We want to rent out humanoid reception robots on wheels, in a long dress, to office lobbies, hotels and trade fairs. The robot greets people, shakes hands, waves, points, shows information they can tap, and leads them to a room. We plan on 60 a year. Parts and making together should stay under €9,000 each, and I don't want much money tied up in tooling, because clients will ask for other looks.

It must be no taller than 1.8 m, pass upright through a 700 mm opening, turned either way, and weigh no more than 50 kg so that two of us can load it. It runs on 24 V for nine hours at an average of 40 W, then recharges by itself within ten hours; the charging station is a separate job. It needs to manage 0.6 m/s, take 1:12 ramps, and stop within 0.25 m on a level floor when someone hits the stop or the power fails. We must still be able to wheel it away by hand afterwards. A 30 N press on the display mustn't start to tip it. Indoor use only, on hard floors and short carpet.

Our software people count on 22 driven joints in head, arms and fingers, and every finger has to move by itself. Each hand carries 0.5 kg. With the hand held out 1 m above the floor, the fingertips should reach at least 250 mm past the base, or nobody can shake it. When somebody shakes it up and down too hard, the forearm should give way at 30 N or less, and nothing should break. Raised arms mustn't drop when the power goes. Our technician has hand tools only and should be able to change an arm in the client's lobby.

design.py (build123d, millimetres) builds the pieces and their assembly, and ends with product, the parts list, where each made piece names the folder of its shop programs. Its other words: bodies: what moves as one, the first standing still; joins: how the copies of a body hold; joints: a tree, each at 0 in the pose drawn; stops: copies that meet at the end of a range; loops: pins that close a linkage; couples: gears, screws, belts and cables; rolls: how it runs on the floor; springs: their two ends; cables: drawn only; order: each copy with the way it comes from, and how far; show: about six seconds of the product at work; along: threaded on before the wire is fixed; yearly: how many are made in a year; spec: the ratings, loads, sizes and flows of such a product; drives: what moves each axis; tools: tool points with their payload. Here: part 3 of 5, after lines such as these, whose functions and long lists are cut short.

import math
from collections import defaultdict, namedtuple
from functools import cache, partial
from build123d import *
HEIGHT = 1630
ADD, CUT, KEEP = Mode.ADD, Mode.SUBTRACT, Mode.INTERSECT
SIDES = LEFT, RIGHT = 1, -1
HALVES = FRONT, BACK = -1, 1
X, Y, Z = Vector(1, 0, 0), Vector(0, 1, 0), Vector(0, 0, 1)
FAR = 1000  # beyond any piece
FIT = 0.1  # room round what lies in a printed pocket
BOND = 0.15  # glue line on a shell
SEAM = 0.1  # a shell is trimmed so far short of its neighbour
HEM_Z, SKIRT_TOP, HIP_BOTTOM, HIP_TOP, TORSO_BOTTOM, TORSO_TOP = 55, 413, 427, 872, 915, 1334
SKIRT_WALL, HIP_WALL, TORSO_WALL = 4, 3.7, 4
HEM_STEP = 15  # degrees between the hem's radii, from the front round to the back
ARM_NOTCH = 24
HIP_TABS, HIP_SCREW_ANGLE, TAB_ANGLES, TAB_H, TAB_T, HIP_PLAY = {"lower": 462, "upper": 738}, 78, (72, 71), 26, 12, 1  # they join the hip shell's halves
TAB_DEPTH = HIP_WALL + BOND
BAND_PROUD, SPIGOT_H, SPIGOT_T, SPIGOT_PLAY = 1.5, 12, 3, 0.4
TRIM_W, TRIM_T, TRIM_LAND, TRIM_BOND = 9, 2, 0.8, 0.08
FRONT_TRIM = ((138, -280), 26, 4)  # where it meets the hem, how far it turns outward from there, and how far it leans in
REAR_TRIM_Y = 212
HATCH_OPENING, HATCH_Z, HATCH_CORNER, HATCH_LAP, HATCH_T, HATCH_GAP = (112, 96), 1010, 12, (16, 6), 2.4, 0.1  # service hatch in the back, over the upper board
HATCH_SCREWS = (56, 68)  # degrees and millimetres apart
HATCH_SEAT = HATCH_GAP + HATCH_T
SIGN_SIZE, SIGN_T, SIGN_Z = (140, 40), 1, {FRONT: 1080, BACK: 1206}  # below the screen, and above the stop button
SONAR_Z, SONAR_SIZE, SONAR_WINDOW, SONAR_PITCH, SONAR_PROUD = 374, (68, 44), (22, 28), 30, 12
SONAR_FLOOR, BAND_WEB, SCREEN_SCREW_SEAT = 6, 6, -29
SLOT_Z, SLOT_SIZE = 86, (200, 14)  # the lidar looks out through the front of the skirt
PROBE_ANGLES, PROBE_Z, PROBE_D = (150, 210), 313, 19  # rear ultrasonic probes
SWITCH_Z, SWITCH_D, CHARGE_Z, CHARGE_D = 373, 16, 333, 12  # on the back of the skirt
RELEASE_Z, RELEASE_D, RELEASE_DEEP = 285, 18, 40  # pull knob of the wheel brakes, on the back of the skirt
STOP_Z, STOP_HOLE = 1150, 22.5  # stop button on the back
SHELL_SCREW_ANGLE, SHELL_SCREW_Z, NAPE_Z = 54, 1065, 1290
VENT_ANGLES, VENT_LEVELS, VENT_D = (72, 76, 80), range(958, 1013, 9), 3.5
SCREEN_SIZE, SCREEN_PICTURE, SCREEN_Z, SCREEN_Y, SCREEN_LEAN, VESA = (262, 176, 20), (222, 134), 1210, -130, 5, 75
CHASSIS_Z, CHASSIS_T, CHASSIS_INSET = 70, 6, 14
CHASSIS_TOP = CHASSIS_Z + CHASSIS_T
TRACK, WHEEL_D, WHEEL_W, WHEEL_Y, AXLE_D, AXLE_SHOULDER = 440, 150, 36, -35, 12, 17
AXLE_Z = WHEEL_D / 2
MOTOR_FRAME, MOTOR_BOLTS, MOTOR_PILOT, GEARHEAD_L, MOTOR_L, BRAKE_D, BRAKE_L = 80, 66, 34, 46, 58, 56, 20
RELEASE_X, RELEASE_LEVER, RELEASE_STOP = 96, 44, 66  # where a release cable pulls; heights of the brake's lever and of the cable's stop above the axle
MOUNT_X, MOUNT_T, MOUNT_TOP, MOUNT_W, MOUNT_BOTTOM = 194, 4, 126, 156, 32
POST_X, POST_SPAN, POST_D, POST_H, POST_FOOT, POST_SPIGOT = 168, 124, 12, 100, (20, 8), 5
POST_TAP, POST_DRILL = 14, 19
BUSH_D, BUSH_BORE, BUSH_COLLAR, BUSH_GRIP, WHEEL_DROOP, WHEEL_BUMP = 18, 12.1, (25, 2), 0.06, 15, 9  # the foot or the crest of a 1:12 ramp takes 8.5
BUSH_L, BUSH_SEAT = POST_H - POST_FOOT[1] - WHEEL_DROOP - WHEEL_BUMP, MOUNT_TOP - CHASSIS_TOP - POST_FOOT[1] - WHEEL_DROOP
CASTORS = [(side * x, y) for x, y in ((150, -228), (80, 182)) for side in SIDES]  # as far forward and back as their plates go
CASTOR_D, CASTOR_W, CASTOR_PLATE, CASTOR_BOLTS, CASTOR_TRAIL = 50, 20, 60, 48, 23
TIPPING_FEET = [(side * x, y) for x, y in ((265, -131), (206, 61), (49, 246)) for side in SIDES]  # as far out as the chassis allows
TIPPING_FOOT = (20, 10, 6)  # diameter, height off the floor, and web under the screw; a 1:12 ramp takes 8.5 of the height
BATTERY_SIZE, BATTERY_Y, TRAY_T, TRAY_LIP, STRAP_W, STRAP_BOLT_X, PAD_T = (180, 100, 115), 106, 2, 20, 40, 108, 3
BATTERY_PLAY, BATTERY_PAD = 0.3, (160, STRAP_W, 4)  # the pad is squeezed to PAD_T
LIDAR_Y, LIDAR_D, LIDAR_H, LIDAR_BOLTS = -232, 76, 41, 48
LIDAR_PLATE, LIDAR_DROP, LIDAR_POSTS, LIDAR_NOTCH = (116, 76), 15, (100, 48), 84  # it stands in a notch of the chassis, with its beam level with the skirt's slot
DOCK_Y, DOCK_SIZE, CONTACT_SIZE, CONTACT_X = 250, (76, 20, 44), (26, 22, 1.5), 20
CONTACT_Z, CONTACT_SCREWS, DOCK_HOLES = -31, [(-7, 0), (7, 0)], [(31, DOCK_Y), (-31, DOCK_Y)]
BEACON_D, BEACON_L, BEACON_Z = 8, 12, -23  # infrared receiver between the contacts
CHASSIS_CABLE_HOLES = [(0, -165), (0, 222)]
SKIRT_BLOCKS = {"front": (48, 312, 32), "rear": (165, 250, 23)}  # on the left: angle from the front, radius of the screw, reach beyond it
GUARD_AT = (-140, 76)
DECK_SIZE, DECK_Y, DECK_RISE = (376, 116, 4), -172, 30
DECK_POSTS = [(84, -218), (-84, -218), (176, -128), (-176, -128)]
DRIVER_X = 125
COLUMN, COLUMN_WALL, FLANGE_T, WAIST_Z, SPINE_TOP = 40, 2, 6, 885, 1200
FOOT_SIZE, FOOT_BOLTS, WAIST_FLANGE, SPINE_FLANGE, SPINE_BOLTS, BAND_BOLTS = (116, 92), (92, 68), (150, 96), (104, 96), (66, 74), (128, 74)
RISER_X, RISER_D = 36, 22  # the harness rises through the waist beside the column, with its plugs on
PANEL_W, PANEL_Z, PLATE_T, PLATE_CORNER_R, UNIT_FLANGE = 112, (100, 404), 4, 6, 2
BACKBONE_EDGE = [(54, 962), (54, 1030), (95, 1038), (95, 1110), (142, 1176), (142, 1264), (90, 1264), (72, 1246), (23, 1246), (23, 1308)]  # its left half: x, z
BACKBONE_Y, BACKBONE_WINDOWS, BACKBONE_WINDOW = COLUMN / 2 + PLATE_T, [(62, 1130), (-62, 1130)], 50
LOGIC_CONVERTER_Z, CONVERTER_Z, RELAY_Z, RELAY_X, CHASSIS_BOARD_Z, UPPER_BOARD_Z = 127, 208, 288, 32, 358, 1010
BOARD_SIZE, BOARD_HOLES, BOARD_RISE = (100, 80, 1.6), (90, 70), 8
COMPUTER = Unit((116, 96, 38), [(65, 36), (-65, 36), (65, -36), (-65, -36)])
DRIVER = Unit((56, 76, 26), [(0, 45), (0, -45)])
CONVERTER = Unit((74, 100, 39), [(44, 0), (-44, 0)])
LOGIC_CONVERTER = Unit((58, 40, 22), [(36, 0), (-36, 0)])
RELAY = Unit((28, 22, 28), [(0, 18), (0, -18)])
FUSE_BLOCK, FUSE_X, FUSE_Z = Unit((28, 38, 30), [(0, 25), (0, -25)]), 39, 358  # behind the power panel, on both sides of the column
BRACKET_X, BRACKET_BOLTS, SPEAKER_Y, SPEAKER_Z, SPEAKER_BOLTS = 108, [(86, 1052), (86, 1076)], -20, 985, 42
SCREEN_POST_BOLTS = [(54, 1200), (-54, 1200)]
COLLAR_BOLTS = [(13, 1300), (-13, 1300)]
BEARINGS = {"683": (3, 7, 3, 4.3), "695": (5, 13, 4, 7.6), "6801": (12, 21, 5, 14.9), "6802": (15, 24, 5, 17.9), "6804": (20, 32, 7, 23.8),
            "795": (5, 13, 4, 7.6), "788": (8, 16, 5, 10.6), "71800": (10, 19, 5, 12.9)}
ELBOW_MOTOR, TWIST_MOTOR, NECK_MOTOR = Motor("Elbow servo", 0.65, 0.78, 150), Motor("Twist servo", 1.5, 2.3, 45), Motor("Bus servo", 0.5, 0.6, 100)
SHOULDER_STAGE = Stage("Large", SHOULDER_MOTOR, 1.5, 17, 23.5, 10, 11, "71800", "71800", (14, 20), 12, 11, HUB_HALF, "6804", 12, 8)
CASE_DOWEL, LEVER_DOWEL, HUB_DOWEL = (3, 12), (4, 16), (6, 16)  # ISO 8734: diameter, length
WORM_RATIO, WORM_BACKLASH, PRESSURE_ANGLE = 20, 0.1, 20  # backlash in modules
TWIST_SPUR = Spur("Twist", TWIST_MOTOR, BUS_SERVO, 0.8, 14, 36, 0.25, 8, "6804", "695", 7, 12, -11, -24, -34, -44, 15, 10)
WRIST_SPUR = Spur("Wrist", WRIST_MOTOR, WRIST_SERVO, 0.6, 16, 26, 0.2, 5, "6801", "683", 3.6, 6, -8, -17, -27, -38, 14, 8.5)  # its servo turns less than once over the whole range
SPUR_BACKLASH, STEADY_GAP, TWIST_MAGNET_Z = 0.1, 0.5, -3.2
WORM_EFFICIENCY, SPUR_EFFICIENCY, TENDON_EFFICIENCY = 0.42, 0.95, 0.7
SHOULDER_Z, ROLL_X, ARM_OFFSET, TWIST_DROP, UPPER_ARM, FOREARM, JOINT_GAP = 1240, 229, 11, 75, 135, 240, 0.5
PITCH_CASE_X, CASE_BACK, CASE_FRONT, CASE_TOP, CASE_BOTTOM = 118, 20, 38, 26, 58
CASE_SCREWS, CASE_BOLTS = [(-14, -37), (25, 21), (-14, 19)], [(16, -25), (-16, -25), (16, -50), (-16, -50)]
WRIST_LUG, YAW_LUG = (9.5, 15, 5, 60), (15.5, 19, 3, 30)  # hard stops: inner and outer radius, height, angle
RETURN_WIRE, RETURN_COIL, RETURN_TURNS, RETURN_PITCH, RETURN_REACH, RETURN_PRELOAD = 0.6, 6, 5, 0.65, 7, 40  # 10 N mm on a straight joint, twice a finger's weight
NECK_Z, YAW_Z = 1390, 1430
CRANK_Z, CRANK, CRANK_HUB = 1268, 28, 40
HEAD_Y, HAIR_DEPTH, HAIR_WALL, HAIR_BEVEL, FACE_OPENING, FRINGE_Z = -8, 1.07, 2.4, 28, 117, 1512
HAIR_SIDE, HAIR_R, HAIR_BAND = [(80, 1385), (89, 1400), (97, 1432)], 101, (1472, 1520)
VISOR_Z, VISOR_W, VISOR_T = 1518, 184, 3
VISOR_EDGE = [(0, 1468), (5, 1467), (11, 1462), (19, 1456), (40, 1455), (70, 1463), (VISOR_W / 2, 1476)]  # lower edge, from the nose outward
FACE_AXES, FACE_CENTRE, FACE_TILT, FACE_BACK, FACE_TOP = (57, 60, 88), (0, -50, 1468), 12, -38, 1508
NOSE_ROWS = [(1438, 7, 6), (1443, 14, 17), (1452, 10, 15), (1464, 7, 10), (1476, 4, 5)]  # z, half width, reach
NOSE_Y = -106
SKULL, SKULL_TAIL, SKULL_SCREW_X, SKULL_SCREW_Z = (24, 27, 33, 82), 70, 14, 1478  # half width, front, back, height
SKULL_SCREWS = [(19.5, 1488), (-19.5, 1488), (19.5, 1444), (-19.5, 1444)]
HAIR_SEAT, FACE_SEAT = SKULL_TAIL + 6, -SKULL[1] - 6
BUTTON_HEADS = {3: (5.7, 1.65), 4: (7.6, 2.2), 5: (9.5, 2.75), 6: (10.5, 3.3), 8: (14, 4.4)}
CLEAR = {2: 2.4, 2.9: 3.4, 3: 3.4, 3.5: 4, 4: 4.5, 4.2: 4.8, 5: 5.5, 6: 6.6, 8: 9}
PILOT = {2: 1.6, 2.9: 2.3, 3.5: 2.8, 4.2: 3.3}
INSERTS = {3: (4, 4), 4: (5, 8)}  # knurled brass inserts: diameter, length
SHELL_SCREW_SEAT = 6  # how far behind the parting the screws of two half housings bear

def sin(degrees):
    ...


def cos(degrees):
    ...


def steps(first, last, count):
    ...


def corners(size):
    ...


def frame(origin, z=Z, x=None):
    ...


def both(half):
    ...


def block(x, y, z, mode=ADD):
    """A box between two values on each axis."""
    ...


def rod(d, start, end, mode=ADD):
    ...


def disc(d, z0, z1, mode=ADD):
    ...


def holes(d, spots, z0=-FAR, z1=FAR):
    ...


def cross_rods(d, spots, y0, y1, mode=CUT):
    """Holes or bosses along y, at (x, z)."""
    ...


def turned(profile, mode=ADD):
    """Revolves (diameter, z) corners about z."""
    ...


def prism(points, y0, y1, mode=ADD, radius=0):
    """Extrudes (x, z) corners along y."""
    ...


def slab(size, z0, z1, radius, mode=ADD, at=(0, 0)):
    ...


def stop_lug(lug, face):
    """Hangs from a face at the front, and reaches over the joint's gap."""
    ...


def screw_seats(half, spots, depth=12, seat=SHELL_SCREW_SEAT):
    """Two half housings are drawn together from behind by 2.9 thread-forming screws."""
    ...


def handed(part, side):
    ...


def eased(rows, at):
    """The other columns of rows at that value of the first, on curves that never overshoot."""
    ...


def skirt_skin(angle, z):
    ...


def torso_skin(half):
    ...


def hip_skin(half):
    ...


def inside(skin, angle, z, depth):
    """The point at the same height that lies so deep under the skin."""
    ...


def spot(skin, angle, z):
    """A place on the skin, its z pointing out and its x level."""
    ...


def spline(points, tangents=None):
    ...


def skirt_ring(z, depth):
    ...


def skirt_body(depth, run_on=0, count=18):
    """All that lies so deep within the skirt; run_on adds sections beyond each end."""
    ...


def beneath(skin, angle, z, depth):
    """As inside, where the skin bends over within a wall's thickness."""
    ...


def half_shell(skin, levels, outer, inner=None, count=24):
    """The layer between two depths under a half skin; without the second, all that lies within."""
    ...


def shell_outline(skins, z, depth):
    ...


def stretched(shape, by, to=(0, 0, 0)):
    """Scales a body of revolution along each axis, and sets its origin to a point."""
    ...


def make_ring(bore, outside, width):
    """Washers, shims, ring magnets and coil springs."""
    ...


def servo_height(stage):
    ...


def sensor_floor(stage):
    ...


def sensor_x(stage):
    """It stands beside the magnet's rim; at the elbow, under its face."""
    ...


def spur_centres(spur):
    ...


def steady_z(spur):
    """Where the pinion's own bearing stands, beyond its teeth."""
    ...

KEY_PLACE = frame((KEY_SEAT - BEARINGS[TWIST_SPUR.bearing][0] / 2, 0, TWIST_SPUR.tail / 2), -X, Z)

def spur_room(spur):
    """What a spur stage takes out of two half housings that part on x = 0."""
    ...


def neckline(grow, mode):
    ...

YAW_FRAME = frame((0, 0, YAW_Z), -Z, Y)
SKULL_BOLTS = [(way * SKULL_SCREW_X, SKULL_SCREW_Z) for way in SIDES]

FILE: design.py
@cache
def make_skull(half):
    """Housing of the head's yaw drive, which carries face and hair"""
    wide, front, back, high = SKULL
    end = -front if half == FRONT else SKULL_TAIL
    with BuildPart() as skull:
        prism([(-wide, YAW_Z + JOINT_GAP), (wide, YAW_Z + JOINT_GAP), (wide, YAW_Z + high), (-wide, YAW_Z + high)], 0, -front if half == FRONT else back, radius=3)
        if half == BACK:
            block(both(SKULL_SCREW_X + 6), (0, SKULL_TAIL), (SKULL_SCREW_Z - 7, SKULL_SCREW_Z + 6))
        else:
            stop_lug(YAW_LUG, YAW_Z + JOINT_GAP)
        add(YAW_FRAME * spur_room(TWIST_SPUR), mode=CUT)
        screw_seats(half, SKULL_SCREWS)
        cross_rods(PILOT[2.9], SKULL_BOLTS, end, end - half * 12)
    return skull.part


def hair_section(wall):
    low, high = HAIR_BAND
    side = Spline(*[(r - wall * 1.1, z) for r, z in HAIR_SIDE], (HAIR_R - wall, low), tangents=[(0.7, 1), (0, 1)])
    Line((HAIR_R - wall, low), (HAIR_R - wall, high))
    crown = Spline((HAIR_R - wall, high), (0.72 * (HAIR_R - wall), high + 0.71 * (HEIGHT - high - wall)), (0, HEIGHT - wall), tangents=[(0, 1), (-1, 0)])
    return side @ 0, crown @ 1

@cache
def make_hair():
    """A round bob, drawn out from front to back."""
    def round_y(y):
        return (y - HEAD_Y) / HAIR_DEPTH
    with BuildPart() as hair:
        with BuildSketch(Plane.XZ):
            with BuildLine():
                for outer, inner in zip(hair_section(0), hair_section(HAIR_WALL)):
                    Line(outer, inner)
            make_face()
        revolve(axis=Axis.Z)
        with BuildSketch(Plane.XY.offset(SKULL_SCREW_Z - 5)):  # boss
            Circle(HAIR_R - HAIR_WALL / 2)
            with Locations((0, round_y(SKULL_TAIL) + 20)):
                Rectangle(2 * SKULL_SCREW_X + 14, 40, mode=KEEP)
        extrude(amount=11)
        for radius, z in ((HAIR_R, FRINGE_Z), (HAIR_SIDE[0][0], HAIR_SIDE[0][1] - 1)):  # the opening stays wider than the face, so that the hair lifts off
            with BuildSketch(Plane.XY.offset(z)):
                lip, way = Vector(FACE_OPENING / 2, -math.sqrt(radius ** 2 - FACE_OPENING ** 2 / 4)), Vector(sin(HAIR_BEVEL), -cos(HAIR_BEVEL))
                Polygon(*[(side * p.X, p.Y) for side in SIDES for p in (lip + (25 + 40 * side) * way, lip + (25 - 40 * side) * way)], align=None)
        loft(ruled=True, mode=CUT)
        cross_rods(CLEAR[2.9], SKULL_BOLTS, 0, FAR)
        cross_rods(6.4, SKULL_BOLTS, round_y(HAIR_SEAT), FAR)
    return stretched(hair.part, (1, HAIR_DEPTH, 1), (0, HEAD_Y, 0))


def face_body(wall):
    return Pos(FACE_CENTRE) * Rot(-FACE_TILT, 0, 0) * stretched(Solid.make_sphere(1).rotate(Axis.X, 90), [axis - wall for axis in FACE_AXES])


@cache
def make_face_mask():
    with BuildPart() as nose:
        for z, wide, reach in NOSE_ROWS:
            with BuildSketch(Plane.XY.offset(z)):
                with Locations((0, NOSE_Y)):
                    Ellipse(wide, reach)
        loft()
    with BuildPart() as face:
        add(face_body(0))
        block(both(FAR), (-FAR, FACE_BACK), (0, FACE_TOP), KEEP)
        add(nose.part)
        add(face_body(HAIR_WALL), mode=CUT)
        with BuildPart() as bosses:
            cross_rods(10, SKULL_BOLTS, -SKULL[1], -FAR, ADD)
            add(face_body(HAIR_WALL / 2), mode=KEEP)
        cross_rods(CLEAR[2.9], SKULL_BOLTS, 0, -FAR)
        cross_rods(6.4, SKULL_BOLTS, FACE_SEAT, -FAR)
    return face.part


@cache
def make_visor():
    wide, deep = HAIR_R + BOND, HAIR_R * HAIR_DEPTH + BOND
    reach = math.degrees(math.asin(VISOR_W / 2 / (wide + VISOR_T)))
    with BuildPart() as visor:
        for angle in steps(-reach, reach, 40):
            at, out = Vector(wide * sin(angle), HEAD_Y - deep * cos(angle)), Vector(deep * sin(angle), -wide * cos(angle)).normalized()
            with BuildSketch(Plane(at, x_dir=out, z_dir=out.cross(Z))):
                low, = eased(VISOR_EDGE, abs(at.X + VISOR_T * out.X))
                Polygon((0, low), (VISOR_T, low), (VISOR_T, VISOR_Z), (0, VISOR_Z), align=None)
        loft()
    return visor.part


# ---------------------------------------------------------------- Dress; origin on the floor under the robot's axis

SONAR_SPOT = spot(skirt_skin, 0, SONAR_Z)
PROBE_SPOTS = [spot(skirt_skin, angle, PROBE_Z) for angle in PROBE_ANGLES]
HATCH_SPOTS = [spot(torso_skin(BACK), angle, HATCH_Z + z) for angle, z in corners(HATCH_SCREWS)]
SWITCH_SPOT, CHARGE_SPOT, RELEASE_SPOT = (spot(skirt_skin, 180, z) for z in (SWITCH_Z, CHARGE_Z, RELEASE_Z))
SKIRT_HOLES = [(SONAR_SPOT, 8), (SWITCH_SPOT, SWITCH_D + 0.5), (CHARGE_SPOT, CHARGE_D + 0.5), (RELEASE_SPOT, RELEASE_D + 0.5), *[(at, PROBE_D + 0.5) for at in PROBE_SPOTS]]
HIP_LEVELS = steps(HIP_BOTTOM, HIP_TOP, 52)
TORSO_LEVELS = [*steps(TORSO_BOTTOM, 1265, 20), 1280, 1292, 1301, 1308, 1314, 1319, 1323, 1327, 1331, TORSO_TOP]
SCREEN_FRAME = frame((0, SCREEN_Y, SCREEN_Z), (0, -cos(SCREEN_LEAN), sin(SCREEN_LEAN)), X)  # the screen's back
STOP_SPOT = frame(torso_skin(BACK)(0, STOP_Z), Y, -X)


def pierce(spots):
    for at, d in spots:
        with Locations(at):
            disc(d, -12, 6, CUT)


def trimmed(half, bottom, top):
    block(both(FAR), (half * SEAM, half * FAR) if half else both(FAR), (bottom + SEAM, top - SEAM), KEEP)


@cache
def make_skirt():
    with BuildPart() as skirt:
        add(skirt_body(0))
        add(skirt_body(SKIRT_WALL), mode=CUT)
        trimmed(0, 0, SKIRT_TOP)
        pierce(SKIRT_HOLES)
        with BuildSketch(Plane.XZ) as slot:
            with Locations((0, SLOT_Z)):
                SlotOverall(*SLOT_SIZE)
        extrude(slot.sketch, FAR, dir=-Y, mode=CUT)
    return skirt.part


def hatch_outline(lap, mode):
    prism([(x, HATCH_Z + z) for x, z in (corners([size + 2 * more for size, more in zip(HATCH_OPENING, lap)])[k] for k in (0, 1, 3, 2))], 1, FAR, mode, HATCH_CORNER + lap[1])


@cache
def make_hatch():
    """Laps over the opening in the back"""
    with BuildPart() as hatch:
        add(half_shell(torso_skin(BACK), steps(HATCH_Z - 70, HATCH_Z + 70, 8), -HATCH_SEAT, -HATCH_GAP))
        hatch_outline(HATCH_LAP, KEEP)
        pierce([(at, CLEAR[3]) for at in HATCH_SPOTS])
    return hatch.part


def trim_frame(where):
    """A trim arc is a slice of the skirt's coat, between z = 0 and its width in this frame."""
    if where == "rear":
        return frame((0, REAR_TRIM_Y, HEM_Z), Y, -X)
    (x, y), turn, lean = FRONT_TRIM
    return frame((x, y, HEM_Z), (cos(turn), -sin(turn), 0), (sin(turn), cos(turn), 0)) * Rot(-lean, 0, 0)


@cache
def make_trim(where, side=LEFT):
    if side == RIGHT:
        return handed(make_trim(where), side)
    flat = trim_frame(where).inverse()
    with BuildPart() as trim:
        block(both(FAR), both(FAR), (TRIM_LAND, TRIM_W))
        add(flat * skirt_body(-TRIM_BOND - TRIM_T), mode=KEEP)
        extrude(trim.faces().filter_by(Plane.XY).sort_by(Axis.Z)[0], TRIM_LAND, dir=-Z)
        split(bisect_by=Plane(flat * Pos(0, 0, HEM_Z + SEAM)), keep=Keep.TOP)
        add(flat * skirt_body(-TRIM_BOND), mode=CUT)
    return trim.part


def block_frame(where, side=LEFT):
    angle, radius, _ = SKIRT_BLOCKS[where]
    out = Vector(side * sin(angle), -cos(angle))
    return frame(out * radius + Z * CHASSIS_TOP, Z, out)


@cache
def make_skirt_block(where, side=LEFT):
    """Bonded into a lobe, and screwed to the chassis; a hexagon key reaches the screw under the hem"""
    if side == RIGHT:
        return mirror(make_skirt_block(where), Plane.XZ)
    with BuildPart() as lug:
        block((-10, SKIRT_BLOCKS[where][2]), both(22), (0, 36))
        block((-11, 6), both(23), (22, 37), CUT)
        disc(INSERTS[4][0], 0, INSERTS[4][1] + 2, CUT)
        add(block_frame(where).inverse() * skirt_body(SKIRT_WALL + BOND), mode=KEEP)
    return lug.part


@cache
def make_sonar_bezel():
    with BuildPart() as bezel:
        add(SONAR_SPOT * sonar_bezel_blank())
        add(skirt_body(-BOND), mode=CUT)
    return bezel.part


def sonar_bezel_blank():
    with BuildPart() as blank:
        slab(SONAR_SIZE, -12, SONAR_PROUD, 6)
        fillet(blank.edges().group_by(Axis.Z)[-1], 2.5)
        for way in SIDES:
            slab(SONAR_WINDOW, 0, SONAR_PROUD, 2.5, CUT, at=(way * SONAR_PITCH / 2, 0))
        slab((SONAR_PITCH + SONAR_WINDOW[0] + 5, SONAR_WINDOW[1] + 5), -12, SONAR_FLOOR, 2, CUT)
    return blank.part


@cache
def make_sonar():
    """Sender and receiver behind slatted grilles, on one board."""
    with BuildPart() as sonar:
        slab((SONAR_PITCH + SONAR_WINDOW[0] + 4, SONAR_WINDOW[1] + 4), SONAR_FLOOR - 3, SONAR_FLOOR, 2)
        for way in SIDES:
            slab([size - 0.4 for size in SONAR_WINDOW], SONAR_FLOOR, SONAR_PROUD - 1.5, 2.5, at=(way * SONAR_PITCH / 2, 0))
        with Locations((0, 0, SONAR_PROUD - 1.5)):
            with GridLocations(SONAR_PITCH, 4, 2, 6):
                Box(SONAR_WINDOW[0] - 5, 1.8, 3, mode=CUT)
    return sonar.part


def band(outline, z0, z1, mode=ADD):
    extrude(Pos(0, 0, z0 - outline.center().Z) * outline, z1 - z0, dir=Z, mode=mode)


@cache
def make_lower_band():
    """Joins skirt and hip shell, with a spigot in each."""
    low, high = SKIRT_TOP - SPIGOT_H, HIP_BOTTOM + SPIGOT_H
    with BuildPart() as ring:
        band(Face(skirt_ring(SKIRT_TOP, -BAND_PROUD)), SKIRT_TOP, HIP_BOTTOM)
        band(Face(skirt_ring(SKIRT_TOP, SKIRT_WALL + SPIGOT_PLAY)), low, SKIRT_TOP)
        band(shell_outline(hip_skin, HIP_BOTTOM, HIP_WALL + SPIGOT_PLAY), HIP_BOTTOM, high)
        band(Face(skirt_ring(SKIRT_TOP, SKIRT_WALL + SPIGOT_PLAY + SPIGOT_T + 1)), low, high, CUT)
    return ring.part


@cache
def make_waist_band():
    """Joins hip shell and torso; its web is screwed to the column."""
    low, high = HIP_TOP - SPIGOT_H, TORSO_BOTTOM + SPIGOT_H
    with BuildPart() as ring:
        band(shell_outline(torso_skin, TORSO_BOTTOM, -BAND_PROUD - 1), HIP_TOP, TORSO_BOTTOM)
        band(shell_outline(hip_skin, HIP_TOP, HIP_WALL + SPIGOT_PLAY), low, HIP_TOP)
        band(shell_outline(torso_skin, TORSO_BOTTOM, TORSO_WALL + SPIGOT_PLAY), TORSO_BOTTOM, high)
        room = shell_outline(torso_skin, TORSO_BOTTOM, TORSO_WALL + SPIGOT_PLAY + SPIGOT_T)
        band(room, low, WAIST_Z, CUT)
        band(room, WAIST_Z + BAND_WEB, high, CUT)
        slab((SPINE_FLANGE[0] + 8, 150), low, high, 25, CUT)
        for way in SIDES:
            slab((30, 60), low, high, 12, CUT, at=(way * 96, 0))
        holes(CLEAR[4], corners(BAND_BOLTS))
    return ring.part


def hip_screw_spot(level, side):
    return spot(hip_skin(BACK), side * HIP_SCREW_ANGLE, HIP_TABS[level])


HIP_HOLES = [(hip_screw_spot(level, side), CLEAR[5]) for level in HIP_TABS for side in SIDES]


@cache
def make_hip_shell(half):
    with BuildPart() as shell:
        add(half_shell(hip_skin(half), HIP_LEVELS, 0, HIP_WALL, count=36))
        trimmed(half, HIP_BOTTOM, HIP_TOP - HIP_PLAY)
        if half == BACK:
            pierce(HIP_HOLES)
    return shell.part


@cache
def make_hip_tab(level, side=LEFT):
    """Bonded into the front half, it reaches behind the seam for a screw through the back half"""
    if side == RIGHT:
        return handed(make_hip_tab(level), side)
    seat, sections = hip_screw_spot(level, LEFT) * Pos(0, 0, -TAB_DEPTH), []
    flat = round(seat.position.X - TAB_T)
    for z in steps(HIP_TABS[level] - TAB_H / 2, HIP_TABS[level] + TAB_H / 2, 4):
        front, back = ([beneath(hip_skin(half), angle, z, TAB_DEPTH) for angle in steps(first, 90, 5)[:-1]] for half, first in zip(HALVES, TAB_ANGLES))
        seam = beneath(hip_skin(FRONT), 90, z, TAB_DEPTH)
        front, back = ([Vector(p.X, p.Y, z) for p in (*arc, Vector(seam.X, 0))] for arc in (front, back))
        sections.append(Wire([spline(front), spline(back), *Wire.make_polygon([front[0], (flat, front[0].Y, z), (flat, back[0].Y, z), back[0]], close=False).edges()]))
    with BuildPart() as tab:
        add(Solid.make_loft(sections))
        with Locations(seat):
            disc(INSERTS[4][0], -INSERTS[4][1] - 1, 1, CUT)
    return tab.part


def shell_screw_spots(half):
    spots = [spot(torso_skin(half), side * SHELL_SCREW_ANGLE, SHELL_SCREW_Z) for side in SIDES]
    return spots + ([spot(torso_skin(BACK), 0, NAPE_Z)] if half == BACK else [])


def torso_holes(half):
    screws = [(at, CLEAR[3.5]) for at in shell_screw_spots(half)]
    screws += [(frame(torso_skin(half)(side * 90, SHOULDER_Z), side * X), ARM_NOTCH) for side in SIDES]
    if half == BACK:
        return screws + [(STOP_SPOT, STOP_HOLE)] + [(at, INSERTS[3][0]) for at in HATCH_SPOTS]
    vents = [(spot(torso_skin(FRONT), side * angle, z), VENT_D) for side in SIDES for angle in VENT_ANGLES for z in VENT_LEVELS]
    behind = [(SCREEN_FRAME * Pos(x, y, -16), CLEAR[5]) for x, y in corners((VESA, VESA))]
    return screws + vents + behind + [(SCREEN_FRAME * Pos(0, 0, -14), 16)]


@cache
def make_torso_shell(half):
    with BuildPart() as shell:
        add(half_shell(torso_skin(half), TORSO_LEVELS, 0, TORSO_WALL))
        neckline(0, CUT)
        trimmed(half, TORSO_BOTTOM, HEIGHT)
        if half == BACK:
            hatch_outline((0, 0), CUT)
        add([at * Solid.make_cylinder(d / 2, 18, Plane.XY.offset(-12)) for at, d in torso_holes(half)], mode=CUT)
    return shell.part


@cache
def make_sign(half):
    """Bonded to the torso, it asks people not to lean on the robot; its lettering is not drawn"""
    middle, (wide, high) = SIGN_Z[half], SIGN_SIZE
    with BuildPart() as sign:
        add(half_shell(torso_skin(half), steps(middle - high, middle + high, 6), -BOND - SIGN_T, -BOND))
        block(both(wide / 2), (half, half * FAR), (middle - high / 2, middle + high / 2), KEEP)
    return sign.part


def chest(depth):
    return half_shell(torso_skin(FRONT), TORSO_LEVELS, depth)


@cache
def make_screen_seat():
    """The wedge between chest and screen; the screen lies on z = 0."""
    with BuildPart() as seat:
        slab((150, 110), -40, 0, 14)
        slab((56, 56), -40, 0, 8, CUT)
        holes(CLEAR[4], corners((VESA, VESA)))
        add(SCREEN_FRAME.inverse() * chest(-BOND), mode=CUT)
    return seat.part


@cache
def make_screen_post():
    """Backs the chest behind the screen and stands on the backbone"""
    with BuildPart() as post:
        with Locations(SCREEN_FRAME):
            block(both(60), both(47), (SCREEN_SCREW_SEAT, 0))
        for x, z in SCREEN_POST_BOLTS:
            prism([(x - 6, z - 28), (x + 6, z - 28), (x + 6, z + 30), (x - 6, z + 30)], -108, COLUMN / 2)
            rod(34, (x - 7, -42, z), (x + 7, -42, z), CUT)
        cross_rods(PILOT[4.2], SCREEN_POST_BOLTS, COLUMN / 2, COLUMN / 2 - 15)
        with Locations(SCREEN_FRAME):
            holes(CLEAR[4], corners((VESA, VESA)))
            disc(24, -40, 0, CUT)
        with BuildPart(mode=CUT):
            block(both(FAR), (-FAR, -60), (1140, 1280))
            add(chest(TORSO_WALL + BOND), mode=CUT)
    return post.part


@cache
def make_screen():
    with BuildPart() as case:
        slab(SCREEN_SIZE, 0, SCREEN_SIZE[2], 7)
        chamfer(case.edges().group_by(Axis.Z)[0], 6)
        slab((SCREEN_SIZE[0] - 6, SCREEN_SIZE[1] - 6), SCREEN_SIZE[2] - 2, SCREEN_SIZE[2], 4, CUT)
        holes(4, corners((VESA, VESA)), 0, 8)  # VESA 75
        block(both(8), both(4), (0, 4), CUT)  # socket
    return case.part


@cache
def make_screen_bezel():
    with BuildPart() as bezel:
        slab((SCREEN_SIZE[0] - 6, SCREEN_SIZE[1] - 6), SCREEN_SIZE[2] - 2, SCREEN_SIZE[2], 4)
        block(*[both(size / 2 + 1.2) for size in SCREEN_PICTURE], (0, FAR), CUT)
        holes(5, [(0, 76)], SCREEN_SIZE[2] - 1)  # camera
    return bezel.part


def speaker_place(side):
    return frame((side * BRACKET_X, SPEAKER_Y, SPEAKER_Z), side * X, side * Y)


@cache
def make_side_bracket(side=LEFT):
    """Holds both torso shells and a loudspeaker"""
    if side == RIGHT:
        return handed(make_side_bracket(), side)
    bosses = [shell_screw_spots(half)[0] * Pos(0, 0, -TORSO_WALL - 0.35) for half in HALVES]
    with BuildPart() as bracket:
        block((BRACKET_X - 7, BRACKET_X), (SPEAKER_Y - 29, SPEAKER_Y + 29), (SPEAKER_Z - 29, SHELL_SCREW_Z))
        block((BRACKET_X - 12, BRACKET_X), (-60, 57), (SHELL_SCREW_Z - 12, SHELL_SCREW_Z + 12))
        block((BRACKET_BOLTS[0][0] - 8, BRACKET_X), (COLUMN / 2 - 15, COLUMN / 2), (BRACKET_BOLTS[0][1] - 8, BRACKET_BOLTS[1][1] + 8))
        with Locations(*bosses):
            disc(11, -24, 0)
            disc(PILOT[3.5], -12, 0, CUT)
        cross_rods(PILOT[4.2], BRACKET_BOLTS, COLUMN / 2, COLUMN / 2 - 15)
        with Locations(speaker_place(LEFT)):
            disc(48, -10, 0, CUT)
            holes(PILOT[2.9], corners((SPEAKER_BOLTS, SPEAKER_BOLTS)), -10, 0)
    return bracket.part


@cache
def make_speaker():
    with BuildPart() as speaker:
        slab((52, 52), 0, 1.5, 5)
        turned([(0, 0), (47, 0), (34, -18), (40, -18), (40, -32), (0, -32)])
        turned([(0, 1.5), (44, 1.5), (16, -9), (0, -6)], CUT)
        holes(CLEAR[2.9], corners((SPEAKER_BOLTS, SPEAKER_BOLTS)))
    return speaker.part


@cache
def make_panel_part(d, flange, high, deep):
    """A switch, socket or probe whose flange lies on z = 0."""
    with BuildPart() as part:
        turned([(0, high), (flange - 2, high), (flange, high - 1), (flange, 0), (d, 0), (d, -deep), (0, -deep)])
        add(Pos(0, 0, high - 0.8) * make_ring(d - 5, d - 3, 1), mode=CUT)
    return part.part


@cache
def make_brake_release():
    """Pulled and given a quarter turn, it holds both brakes open. Its flange lies on z = 0."""
    with BuildPart() as release:
        turned([(0, 3), (23, 3), (24, 2.5), (24, 0), (RELEASE_D, 0), (RELEASE_D, -14), (RELEASE_D - 1, -14), (RELEASE_D - 1, -RELEASE_DEEP), (0, -RELEASE_DEEP)])
        disc(10, 3, 16)
        disc(32, 16, 25)
        fillet(release.edges().sort_by(Axis.Z)[-1], 4)
    return release.part


@cache
def make_stop_body():
    with BuildPart() as body:  # 22 mm panel hole
        turned([(0, 20), (16, 20), (16, 11), (29.5, 11), (29.5, 0), (22, 0), (22, -14), (21, -14), (21, -47), (0, -47)])
    return body.part


@cache
def make_stop_head():
    with BuildPart() as head:
        disc(40, 20, 39)
        fillet(head.edges().sort_by(Axis.Z)[-1], 8)
    return head.part


# ---------------------------------------------------------------- Frame and running gear

WHEEL_POSTS = [(side * POST_X, WHEEL_Y + way * POST_SPAN / 2) for side in SIDES for way in HALVES]
CASTOR_HOLES = [(x + i, y + j) for x, y in CASTORS for i, j in corners((CASTOR_BOLTS, CASTOR_BOLTS))]
STRAP_HOLES = [(side * STRAP_BOLT_X, BATTERY_Y) for side in SIDES]
LIDAR_HOLES = [(i, LIDAR_Y + j) for i, j in corners(LIDAR_POSTS)]
CHASSIS_TAPS = {6: CASTOR_HOLES + STRAP_HOLES + TIPPING_FEET, 4: DECK_POSTS + LIDAR_HOLES + [(GUARD_AT[0] + i, GUARD_AT[1] + j) for i, j in RELAY.holes]}
MOTOR_END = MOUNT_X - GEARHEAD_L - MOTOR_L - BRAKE_L


def tapped(taps):
    for d, spots in taps.items():
        holes(d, spots)


def chassis_outline():
    points = [inside(skirt_skin, angle, CHASSIS_TOP, CHASSIS_INSET) for angle in range(0, 360, HEM_STEP)]
    with BuildSketch() as outline:
        Polygon(*[(round(p.X), round(p.Y)) for p in points], align=None)
        fillet(outline.vertices(), 60)
        for side in SIDES:
            with Locations((side * (MOTOR_END - 6 + FAR / 2), WHEEL_Y)):
                RectangleRounded(FAR, MOTOR_FRAME + 10, 8, mode=CUT)
            with Locations((side * (MOUNT_X - 4 + FAR / 2), WHEEL_Y)):
                RectangleRounded(FAR, WHEEL_D + 16, 8, mode=CUT)
        with Locations((0, LIDAR_Y + (LIDAR_NOTCH - FAR) / 2)):
            RectangleRounded(LIDAR_NOTCH, FAR, 8, mode=CUT)
        fillet(outline.vertices().filter_by(lambda v: abs(abs(v.X) - LIDAR_NOTCH / 2) < 0.01 and v.Y < LIDAR_Y), 3)
        fillet(outline.vertices().filter_by(lambda v: abs(v.X) > TRACK / 2 and abs(abs(v.Y - WHEEL_Y) - WHEEL_D / 2 - 8) < 0.01), 3)
    return outline.sketch


@cache
def make_chassis():
    with BuildPart() as chassis:
        extrude(chassis_outline(), CHASSIS_T, dir=Z)
        tapped(CHASSIS_TAPS)
        holes(POST_D, WHEEL_POSTS)  # reamed for the posts' spigots
        holes(CLEAR[8], corners(FOOT_BOLTS))
        holes(CLEAR[5], [(side * radius * sin(angle), -radius * cos(angle)) for angle, radius, _ in SKIRT_BLOCKS.values() for side in SIDES])
        holes(CLEAR[4], DOCK_HOLES)
        holes(RISER_D, CHASSIS_CABLE_HOLES)
    return chassis.part


@cache
def make_tube(length):
    with BuildPart() as tube:
        slab((COLUMN, COLUMN), 0, length, 2 * COLUMN_WALL)
        slab((COLUMN - 2 * COLUMN_WALL,) * 2, 0, length, COLUMN_WALL, CUT)
    return tube.part


COLUMN_L, SPINE_L = WAIST_Z - CHASSIS_TOP - 2 * FLANGE_T, SPINE_TOP - WAIST_Z - FLANGE_T
RISERS = [(side * RISER_X, 0) for side in SIDES]
# Flat plates: size, thickness, plain holes and tapped holes by diameter
PLATES = {
    "Column foot": (FOOT_SIZE, FLANGE_T, {CLEAR[8]: corners(FOOT_BOLTS), 8: [(0, 0)]}, {}),
    "Waist flange": (WAIST_FLANGE, FLANGE_T, {RISER_D: RISERS, 8: [(0, 0)]}, {6: corners(SPINE_BOLTS), 4: corners(BAND_BOLTS)}),
    "Spine flange": (SPINE_FLANGE, FLANGE_T, {CLEAR[6]: corners(SPINE_BOLTS), RISER_D: RISERS}, {}),
    "Lidar plate": (LIDAR_PLATE, PLATE_T, {CLEAR[4]: corners(LIDAR_POSTS) + corners((LIDAR_BOLTS, LIDAR_BOLTS))}, {}),
}
PANEL_MIDDLE = sum(PANEL_Z) / 2
PANEL_UNITS = [("Logic converter", LOGIC_CONVERTER, (0, LOGIC_CONVERTER_Z - PANEL_MIDDLE)), ("Converter", CONVERTER, (0, CONVERTER_Z - PANEL_MIDDLE)),
               ("Stop relay", RELAY, (RELAY_X, RELAY_Z - PANEL_MIDDLE)), ("Main fuse", RELAY, (-RELAY_X, RELAY_Z - PANEL_MIDDLE))]
FUSE_UNITS = [(name, FUSE_BLOCK, (side * FUSE_X, FUSE_Z - PANEL_MIDDLE)) for name, side in (("Drive fuses", RIGHT), ("Logic fuse", LEFT))]  # as seen from behind
DECK_UNITS = [("Computer", COMPUTER, (0, 0))] + [("Wheel driver", DRIVER, (side * DRIVER_X, 0)) for side in SIDES]


def unit_holes(units):
    return [(x + i, y + j) for _, unit, (x, y) in units for i, j in unit.holes]


PLATES["Power panel"] = ((PANEL_W, PANEL_Z[1] - PANEL_Z[0]), PLATE_T, {}, {4: unit_holes(PANEL_UNITS + FUSE_UNITS), 3: [(x, y + CHASSIS_BOARD_Z - PANEL_MIDDLE) for x, y in corners(BOARD_HOLES)]})
PLATES["Deck"] = (DECK_SIZE[:2], DECK_SIZE[2], {CLEAR[4]: [(x, y - DECK_Y) for x, y in DECK_POSTS]}, {4: unit_holes(DECK_UNITS)})


@cache
def make_plate(name):
    size, thickness, plain, taps = PLATES[name]
    with BuildPart() as plate:
        slab(size, 0, thickness, PLATE_CORNER_R)
        tapped(plain)
        tapped(taps)
    return plate.part


CASE_PLACES = {LEFT: (PITCH_CASE_X, SHOULDER_Z), RIGHT: (-PITCH_CASE_X, SHOULDER_Z), 0: (0, CRANK_Z)}
BACKBONE_HOLES = [*[(x + i, z + j) for x, z in CASE_PLACES.values() for i, j in CASE_BOLTS], *[(side * x, z) for side in SIDES for x, z in BRACKET_BOLTS], *SCREEN_POST_BOLTS, *COLLAR_BOLTS]
BACKBONE_TAPS = {3: [(x, UPPER_BOARD_Z + z) for x, z in corners(BOARD_HOLES)]}


def backbone_outline():
    with BuildSketch() as outline:
        Polygon(*BACKBONE_EDGE, *[(-x, z) for x, z in BACKBONE_EDGE[::-1]], align=None)
        fillet(outline.vertices(), 4)
    return outline.sketch


@cache
def make_backbone():
    """Carries the three pitch drives; drawn flat, with the robot's z along y."""
    with BuildPart() as backbone:
        extrude(backbone_outline(), PLATE_T, dir=Z)
        holes(CLEAR[4.2], BACKBONE_HOLES, -1, PLATE_T + 1)
        holes(BACKBONE_WINDOW, BACKBONE_WINDOWS)
        tapped(BACKBONE_TAPS)
    return backbone.part


def bent(path, thickness, width):
    """A strip along y whose middle line runs through (x, z) corners, with right-angled bends of radius thickness."""
    with BuildSketch(Plane.XZ) as section:
        with BuildLine():
            FilletPolyline(*path, radius=1.5 * thickness)
            offset(amount=thickness / 2, kind=Kind.INTERSECTION, side=Side.LEFT, closed=True)
        make_face()
        with BuildLine():
            FilletPolyline(*path, radius=1.5 * thickness)
            offset(amount=thickness / 2, kind=Kind.INTERSECTION, side=Side.RIGHT, closed=True)
        make_face()
    extrude(section.sketch, width / 2, both=True)


# Middle lines of the bent strips: x, z
MOUNT_PATH = [(POST_X - 18, MOUNT_TOP - MOUNT_T / 2), (MOUNT_X + MOUNT_T / 2, MOUNT_TOP - MOUNT_T / 2), (MOUNT_X + MOUNT_T / 2, MOUNT_BOTTOM)]
TRAY_HALF, STRAP_HALF, STRAP_TOP = (BATTERY_SIZE[1] + TRAY_T) / 2 + BATTERY_PLAY, (BATTERY_SIZE[0] + TRAY_T) / 2 + BATTERY_PLAY, BATTERY_SIZE[2] + PAD_T + TRAY_T / 2
TRAY_PATH = [(-TRAY_HALF, TRAY_LIP), (-TRAY_HALF, TRAY_T / 2), (TRAY_HALF, TRAY_T / 2), (TRAY_HALF, TRAY_LIP)]
STRAP_PATH = [(-STRAP_BOLT_X - 10, TRAY_T / 2), (-STRAP_HALF, TRAY_T / 2), (-STRAP_HALF, STRAP_TOP), (STRAP_HALF, STRAP_TOP), (STRAP_HALF, TRAY_T / 2), (STRAP_BOLT_X + 10, TRAY_T / 2)]
TRAY_L = 2 * STRAP_BOLT_X + 28
TRAY_HOLES = [(y - BATTERY_Y, -x) for x, y in STRAP_HOLES + CASTOR_HOLES if abs(y - BATTERY_Y) < TRAY_HALF]  # the strap's screws; those of the castors fall just outside
MOUNT_HOLES = [(POST_X, way * POST_SPAN / 2) for way in HALVES]


@cache
def make_wheel_mount():
    with BuildPart() as mount:
        bent(MOUNT_PATH, MOUNT_T, MOUNT_W)
        holes(BUSH_D, MOUNT_HOLES)
        with Locations(frame((MOUNT_X, 0, AXLE_Z), X, Y)):
            holes(MOTOR_PILOT + 0.5, [(0, 0)], -1, MOUNT_T + 1)
            holes(CLEAR[5], corners((MOTOR_BOLTS, MOTOR_BOLTS)), -1, MOUNT_T + 1)
    return mount.part


@cache
def make_battery_tray():
    with BuildPart() as tray:
        bent(TRAY_PATH, TRAY_T, TRAY_L)
        holes(CLEAR[6], TRAY_HOLES)
    return tray.part


@cache
def make_battery_strap():
    with BuildPart() as strap:
        bent(STRAP_PATH, TRAY_T, STRAP_W)
        holes(CLEAR[6], [(way * STRAP_BOLT_X, 0) for way in SIDES])
    return strap.part


POST_PROFILE = [(POST_D - 1.05, POST_H), (POST_D - 0.05, POST_H - 0.5), (POST_D - 0.05, POST_FOOT[1]), (POST_FOOT[0], POST_FOOT[1]), (POST_FOOT[0], 0)]
SPIGOT_PROFILE = [(POST_D - 1.02, -POST_SPIGOT), (POST_D - 0.02, 0.5 - POST_SPIGOT), (POST_D - 0.02, 0)]
BUSH_PROFILE = [(BUSH_D - 1.5, 0), (BUSH_D - 0.5, 0.5), (BUSH_D - 0.5, BUSH_SEAT - MOUNT_T - 2), (BUSH_D + BUSH_GRIP, BUSH_SEAT - MOUNT_T - 1), (BUSH_D + BUSH_GRIP, BUSH_SEAT),
                (BUSH_COLLAR[0], BUSH_SEAT), (BUSH_COLLAR[0], BUSH_SEAT + BUSH_COLLAR[1]), (BUSH_D, BUSH_SEAT + BUSH_COLLAR[1]), (BUSH_D, BUSH_L)]


@cache
def make_guide_post():
    """Its spigot locates it in the chassis."""
    with BuildPart() as post:
        turned([(0, POST_H), *POST_PROFILE, *SPIGOT_PROFILE[::-1], (0, -POST_SPIGOT)])
        for end, way in ((-POST_SPIGOT, 1), (POST_H, -1)):
            turned([(0, end), (8, end), (8, end + way * POST_TAP), (6.8, end + way * POST_TAP), (6.8, end + way * POST_DRILL), (0, end + way * (POST_DRILL + 2))], CUT)
    return post.part


@cache
def make_guide_bush():
    """Pressed into the wheel mount from above; the spring stands on its collar."""
    with BuildPart() as bush:
        turned([(BUSH_BORE, 0), *BUSH_PROFILE, (BUSH_BORE, BUSH_L)])
    return bush.part


@cache
def make_gear_motor():
    """Its flange lies on z = 0, the shaft points to +z, and the brake is at the far end."""
    pull, brake = RELEASE_X - MOUNT_X, MOTOR_END + BRAKE_L / 2 - MOUNT_X
    with BuildPart() as motor:
        slab((MOTOR_FRAME, MOTOR_FRAME), -GEARHEAD_L - 10, 0, 6)
        disc(MOTOR_FRAME - 4, -GEARHEAD_L - MOTOR_L, -GEARHEAD_L)
        chamfer(motor.edges().sort_by(Axis.Z)[0], 4)
        disc(BRAKE_D, MOTOR_END - MOUNT_X, -GEARHEAD_L)
        block(both(5), (0, RELEASE_LEVER), (brake - 1.5, brake + 1.5))  # the brake's release lever
        block(both(5), (RELEASE_LEVER - 3, RELEASE_LEVER), (brake, pull + 4))
        block(both(5), (0, RELEASE_STOP), (pull + 7, pull + 10))  # the stop of its cable
        block(both(5), (RELEASE_STOP - 3, RELEASE_STOP), (pull - 5, pull + 10))
        cross_rods(2.5, [(0, pull)], RELEASE_STOP - 3, RELEASE_STOP)
        disc(MOTOR_PILOT, 0, 3)
        disc(AXLE_SHOULDER + 0.1, -12, 3, CUT)
        disc(AXLE_SHOULDER + 5.1, -12, -6, CUT)
        holes(5, corners((MOTOR_BOLTS, MOTOR_BOLTS)), -12, 0)
    return motor.part


HUB_START, HUB_END = TRACK / 2 - WHEEL_W / 2 - MOUNT_X, TRACK / 2 + 6 - MOUNT_X

@cache
def make_motor_shaft():
    with BuildPart() as shaft:
        disc(AXLE_D, 0, HUB_END - 0.3)
        disc(AXLE_SHOULDER, -11.95, HUB_START)
        disc(AXLE_SHOULDER + 5, -11.95, -6.05)
        block(both(2), (0, AXLE_D / 2 + 1.5), (HUB_START + 1, HUB_END - 1))  # its 4 x 4 key
        disc(6, HUB_END - 16, HUB_END, CUT)
    return shaft.part


@cache
def make_wheel_hub():
    """In the gear motor's frame."""
    rim, outer = WHEEL_D - 30, HUB_START + WHEEL_W
    with BuildPart() as hub:
        turned([(AXLE_D, HUB_START), (30, HUB_START), (30, HUB_START + 14), (rim - 8, HUB_START + 14), (rim - 8, HUB_START), (rim, HUB_START), (rim, outer),
                (rim - 8, outer), (rim - 8, HUB_START + 19), (30, HUB_START + 19), (30, HUB_END), (AXLE_D, HUB_END)])
        block(both(2.02), (0, AXLE_D / 2 + 1.8), (0, FAR), CUT)
        with PolarLocations(36, 6):
            disc(20, 0, FAR, CUT)
    return hub.part


@cache
def make_tyre():
    with BuildPart() as tyre:
        disc(WHEEL_D, HUB_START, HUB_START + WHEEL_W)
        fillet(tyre.edges().filter_by(GeomType.CIRCLE), 7)
        disc(WHEEL_D - 30, 0, FAR, CUT)
    return tyre.part


CASTOR_AXLE = Vector(-CASTOR_TRAIL, 0, CASTOR_D / 2 - CHASSIS_Z)


@cache
def make_castor_plate():
    with BuildPart() as plate:
        slab((CASTOR_PLATE, CASTOR_PLATE), -2, 0, 5)
        holes(6.2, corners((CASTOR_BOLTS, CASTOR_BOLTS)))
        turned([(0, -2), (29, -2), (37, -5.9), (8, -5.9), (8, -12.1), (12, -12.1), (8, -14), (0, -14)])  # upper race and king pin
    return plate.part


@cache
def make_castor_fork():
    with BuildPart() as fork:
        with BuildSketch(Plane.XZ):
            with Locations((CASTOR_AXLE.X, CASTOR_AXLE.Z)):
                Circle(8)
            with Locations((0, -14)):
                Rectangle(40, 8)
            make_hull()
        extrude(amount=14.5, both=True)
        block(both(FAR), both(12.5), (-FAR, -12), CUT)
        turned([(0, -6), (37, -6), (40, -10), (0, -10)])
        disc(8.2, -13, 0, CUT)
        cross_rods(6, [(CASTOR_AXLE.X, CASTOR_AXLE.Z)], -14.5, 14.5, ADD)
        for way in HALVES:
            cross_rods(10, [(CASTOR_AXLE.X, CASTOR_AXLE.Z)], way * 14.5, way * 18.5, ADD)
    return fork.part


@cache
def make_castor_wheel():
    axle = [(CASTOR_AXLE.X, CASTOR_AXLE.Z)]
    with BuildPart() as wheel:
        cross_rods(CASTOR_D, axle, *both(CASTOR_W / 2), ADD)
        fillet(wheel.edges().filter_by(GeomType.CIRCLE), 3)
        cross_rods(15, axle, *both(12.3), ADD)
        cross_rods(6.2, axle, *both(FAR))
    return wheel.part


@cache
def make_tipping_foot():
    """Screwed under the chassis, which lies on z = 0. It meets the floor only when the robot is tipped."""
    d, gap, web = TIPPING_FOOT
    end, bore = gap - CHASSIS_Z, BUTTON_HEADS[6][0] + 0.5
    with BuildPart() as foot:
        turned([(CLEAR[6], 0), (d, 0), (d, end + 2), (d - 4, end), (bore, end), (bore, -web), (CLEAR[6], -web)])
    return foot.part


@cache
def make_battery():
    with BuildPart() as battery:
        slab(BATTERY_SIZE, 0, BATTERY_SIZE[2], 4)
        chamfer(battery.edges().group_by(Axis.Z)[0], 2)
    return battery.part


@cache
def make_lidar():
    with BuildPart() as lidar:
        turned([(0, 0), (LIDAR_D + 4, 0), (LIDAR_D + 4, 18), (LIDAR_D - 2, 20), (LIDAR_D - 6, LIDAR_H - 3), (LIDAR_D - 12, LIDAR_H), (0, LIDAR_H)])
        holes(4, corners((LIDAR_BOLTS, LIDAR_BOLTS)), 0, 8)
    return lidar.part


@cache
def make_dock_block():
    """Hangs under the chassis' tail, insulates the two charging contacts, and holds the receiver of the dock's beacon."""
    wide, deep, high = DOCK_SIZE
    with BuildPart() as dock:
        slab(DOCK_SIZE, -high, 0, 3)
        block(both(22), both(FAR), (-14, 0), CUT)
        holes(PILOT[3.5], [(x, 0) for x, _ in DOCK_HOLES], -14, 0)
        cross_rods(PILOT[2.9], [(side * CONTACT_X + x, CONTACT_Z) for side in SIDES for x, _ in CONTACT_SCREWS], deep / 2, -1)
        cross_rods(4, [(side * CONTACT_X, CONTACT_Z + 6) for side in SIDES] + [(0, BEACON_Z)], *both(FAR))
        cross_rods(BEACON_D + 2 * FIT, [(0, BEACON_Z)], deep / 2 - BEACON_L, deep / 2)
    return dock.part


@cache
def make_contact():
    with BuildPart() as contact:
        slab(CONTACT_SIZE, 0, CONTACT_SIZE[2], 2)
        holes(CLEAR[2.9], CONTACT_SCREWS)
    return contact.part


@cache
def make_unit(name):
    """A bought electronics box with cooling fins, on a mounting flange."""
    unit = {"Computer": COMPUTER, "Wheel driver": DRIVER, "Converter": CONVERTER, "Logic converter": LOGIC_CONVERTER, "Fuse block": FUSE_BLOCK}.get(name, RELAY)
    flange = [max(unit.size[k], 2 * max(hole[k] for hole in unit.holes) + 10) for k in (0, 1)]
    with BuildPart() as box:
        slab(flange, 0, UNIT_FLANGE, 2)
        slab(unit.size, UNIT_FLANGE, unit.size[2], 3)
        if unit not in (RELAY, FUSE_BLOCK):
            with Locations((0, 0, unit.size[2])):
                with GridLocations(8, 0, int(unit.size[0] // 8) - 1, 1):
                    Box(4, FAR, 8, mode=CUT)
        holes(CLEAR[4], unit.holes)
    return box.part


@cache
def make_board():
    with BuildPart() as board:
        slab(BOARD_SIZE, 0, BOARD_SIZE[2], 3)
        holes(3.2, corners(BOARD_HOLES))
    return board.part


# ---------------------------------------------------------------- Where each copy goes, on which body, and when

PLACES, BODIES = defaultdict(list), defaultdict(list, base=[])
JOINTS, COUPLES, DRIVES, JOINS, LOOPS, STOPS, SPRINGS, TOOLS, WHEELS, CABLES = [], [], [], [], [], [], [], [], [], []
HAND_NAMES = {LEFT: "left", RIGHT: "right"}
HALF_NAMES = {FRONT: "front", BACK: "back"}
HOME, FLIP = Location(), Rot(180, 0, 0)


def put(piece, place, body="base"):
    PLACES[piece].append(place)
    BODIES[body].append(name := f"{piece}-{len(PLACES[piece])}")
    return name


def copies(piece, part):
    return [place * part for place in PLACES[piece]]


def point(place, at=(0, 0, 0)):
    return (place * Pos(Vector(at))).position


def toward(place, way):
    return point(place, way) - place.position


def listed(vector):
    return [round(value, 4) for value in vector]


def mirrored(place, side):
    """The same place on the other side of the robot, still right-handed."""
    origin, z, x = (Vector(side * v.X, v.Y, v.Z) for v in (place.position, toward(place, Z), toward(place, X)))
    return frame(origin, z, x)


def step(names, way=None, travel=40):
    names = [names] if isinstance(names, str) else list(names)
    return [{"put": names, "from": listed(way), "travel": travel} if way is not None else {"put": names}]


def group(name, order, way=None, travel=80):
    return [{"group": name, "steps": order}, *step("@" + name, way, travel)]


def screws(piece, places, body="base", travel=None):
    """Each goes in along its own axis; those that point the same way share a step. Machine screws and nuts in the drives and running gear get thread locker."""
    by_way = defaultdict(list)
    for place in places:
        by_way[tuple(listed(toward(place, Z)))].append(put(piece, place, body))
    return [s for way, names in by_way.items() for s in step(names, way, travel or float(piece.rpartition("x")[2]) + 4)]


def on(place, spots, z=0, turn=HOME):
    return [place * Pos(x, y, z) * turn for x, y in spots]


def sided(spots, side):
    return [(side * x, z) for x, z in spots]


def from_behind(place, spots, seat=SHELL_SCREW_SEAT, way=1):
    return [place * frame((x, seat, z), Y * way) for x, z in spots]


def hinge(name, on_body, moves, at, axis, span=None, **more):
    JOINTS.append({"name": name, "type": "hinge", "on": on_body, "moves": moves, "at": listed(at), "axis": listed(axis), **({"range": list(span)} if span else {}), **more})


def drive(joint, by, rated, peak, speed, brake=False):
    DRIVES.append({"joint": joint, "by": by, "rated": round(rated, 2), "peak": round(peak, 2), "speed": speed, "brake": brake})


def bearing(number, place, shaft, shaft_body, case_body, way, travel=30):
    rings = put(f"Bearing {number} inner", place, shaft_body), put(f"Bearing {number} outer", place, case_body)
    JOINS.append([rings[0], shaft, "press"])
    return step(rings, way, travel)


def insert(host, place, body="base", d=4):
    JOINS.append([name := put(f"Insert M{d}", place, body), host, "press"])  # melted in with a hot tip, so that the plastic fills its knurl
    return step(name, toward(place, Z), 12)


def dowels(size, host, places, body):
    """Each is pressed in against its own z."""
    names = [put("Dowel {}x{}".format(*size), place, body) for place in places]
    JOINS.extend([name, host, "press"] for name in names)
    return step(names, toward(places[0], Z), size[1] + 4)


def cable_bushes(host, places, piece="Cable bush"):
    names = [put(piece, place) for place in places]
    JOINS.extend([name, host, "press"] for name in names)  # ribs on the shank grip the hole; it is drawn plain
    return step(names, toward(places[0], Z), 10)


def worm_drive(joint, axis, stage, place, case_body, wheel_body, halves, pins, case_turns=False, wheel_turn=0, driven=None):
    """A servo, worm and wheel between two half housings (copy, side of the stage) that are dowelled at pins. Driven: the joint that cranks and struts move with the wheel."""
    x, y, z = (toward(place, way) for way in (X, Y, Z))
    worm_body, floor = f"{joint} worm", sensor_floor(stage)
    wheel = put(f"{stage.name} worm wheel", place * Rot(0, wheel_turn, 0) * Rot(-90, 0, 0), wheel_body)
    worm_place = place * Pos(stage.centres, 0, 0)
    worm_turn = WORM_RATIO * wheel_turn
    worm = put(f"{stage.name} worm", worm_place * Rot(0, 0, worm_turn), worm_body)
    servo_place = worm_place * frame((0, 0, servo_height(stage)), -Z, X)
    motor = NECK_MOTOR if driven else stage.motor
    servo = [put(motor.piece, servo_place, case_body), put(f"{motor.piece} output", servo_place * Rot(0, 0, -worm_turn), worm_body)]
    face = 1 if y.Y + y.X > 0 else -1
    sensor = put("Angle sensor", place * frame((sensor_x(stage), face * floor, 0), face * Y, X), case_body)
    JOINS.append([sensor, next(name for name, way in halves if way == face), "glue"])
    hinge(worm_body, case_body, worm_body, worm_place.position, z)
    COUPLES.append({"follows": worm_body, "drive": joint, "ratio": round(y.dot(axis)) * (-WORM_RATIO if case_turns else WORM_RATIO), "between": [worm, wheel]})
    drive(driven or joint, servo, motor.rated * WORM_RATIO * WORM_EFFICIENCY, motor.peak * WORM_RATIO * WORM_EFFICIENCY, 6 * motor.rpm / WORM_RATIO)
    worm_set = [*step(worm), *bearing(stage.near, worm_place * Pos(0, 0, stage.seat), worm, worm_body, case_body, z),
                *bearing(stage.far, worm_place * FLIP * Pos(0, 0, stage.seat), worm, worm_body, case_body, -z), *step(servo, z, 12)]
    gears = [*step(wheel), *[s for way in HALVES for s in bearing(stage.bearing, place * frame((0, way * stage.hub, 0), way * Y), wheel, wheel_body, case_body, way * y)]]
    if stage is SHOULDER_STAGE:
        JOINS.append([magnet := put("Large ring magnet", place * frame((0, face * floor, 0), face * Y), wheel_body), wheel, "glue"])
        gears += step(magnet, face * y, 12)
    shim = put(f"{stage.name} shim", worm_place * FLIP * Pos(0, 0, stage.seat + BEARINGS[stage.far][2]), case_body)
    (first, _), (second, way) = halves
    return [*step(first), *dowels(CASE_DOWEL, first, [pin * Pos(0, 0, -CASE_DOWEL[1] / 2) for pin in pins], case_body),
            *group(f"{joint} gears", gears + group(worm_body, worm_set, x, 30), way * y, 70), *step(shim, way * y, 25), *step(second, way * y, 45), *step(sensor, face * y, 15)]


def spur_drive(joint, axis, spur, place, case_body, spindle_body, way, speed, case_turns=True, spindle_turn=0, magnet=None):
    """A servo, pinion and hollow spindle, laid into a half housing from that way."""
    wrist, z, pinion_body = spur is WRIST_SPUR, toward(place, Z), f"{joint} pinion"
    kind, rated, peak, _ = spur.motor
    spindle = put(f"{spur.name} spindle", place * Rot(0, 0, spindle_turn), spindle_body)
    pinion_place = place * Pos(spur_centres(spur), 0, 0)
    in_mesh = Rot(0, 0, 0 if spur.pinion % 2 else 180 / spur.pinion)
    pinion = put(f"{spur.name} pinion", pinion_place * in_mesh, pinion_body)
    servo_place = pinion_place * Pos(0, 0, spur.servo_z)
    servo = [put(kind, servo_place, case_body), put(f"{kind} output", servo_place * in_mesh, pinion_body)]
    ratio = spur.wheel / spur.pinion
    hinge(pinion_body, case_body, pinion_body, pinion_place.position, z)
    COUPLES.append({"follows": pinion_body, "drive": joint, "ratio": round(z.dot(axis)) * (ratio if case_turns else -ratio), "between": [pinion, spindle]})
    drive(joint, servo, rated * ratio * SPUR_EFFICIENCY, peak * ratio * SPUR_EFFICIENCY, speed)
    spindle_set = [*step(spindle), *bearing(spur.bearing, place * Pos(0, 0, spur.lower), spindle, spindle_body, case_body, -z),
                   *bearing(spur.bearing, place * Pos(0, 0, spur.upper), spindle, spindle_body, case_body, z)]
    if magnet:
        JOINS.append([ring := put(magnet, place * Pos(0, 0, TWIST_MAGNET_Z), spindle_body), spindle, "glue"])
        spindle_set += step(ring, z, 22)
    if not wrist:
        spindle_set += step(put("Key", place * KEY_PLACE, spindle_body), toward(place, -X), 6)
    servo_set = [*step(pinion), *bearing(spur.steady, pinion_place * Pos(0, 0, steady_z(spur)), pinion, pinion_body, case_body, z, 10), *step(servo, -z, 12)]
    sets = [group(f"{joint} spindle", spindle_set, way, 70), group(f"{joint} servo", servo_set, way, 80)]
    return [s for one in (sets[::-1] if wrist else sets) for s in one]


def stops(joint, span, *pairs):
    """One pair of copies meets at both ends of the range, or one at each."""
    STOPS.extend({"joint": joint, "at": end, "between": list(pair)} for end, pair in zip(span, pairs * 2))


DIGITS = {}
RETURN_RATE = math.radians(206 * RETURN_WIRE ** 4 / (64 * RETURN_COIL * RETURN_TURNS))  # N m a degree
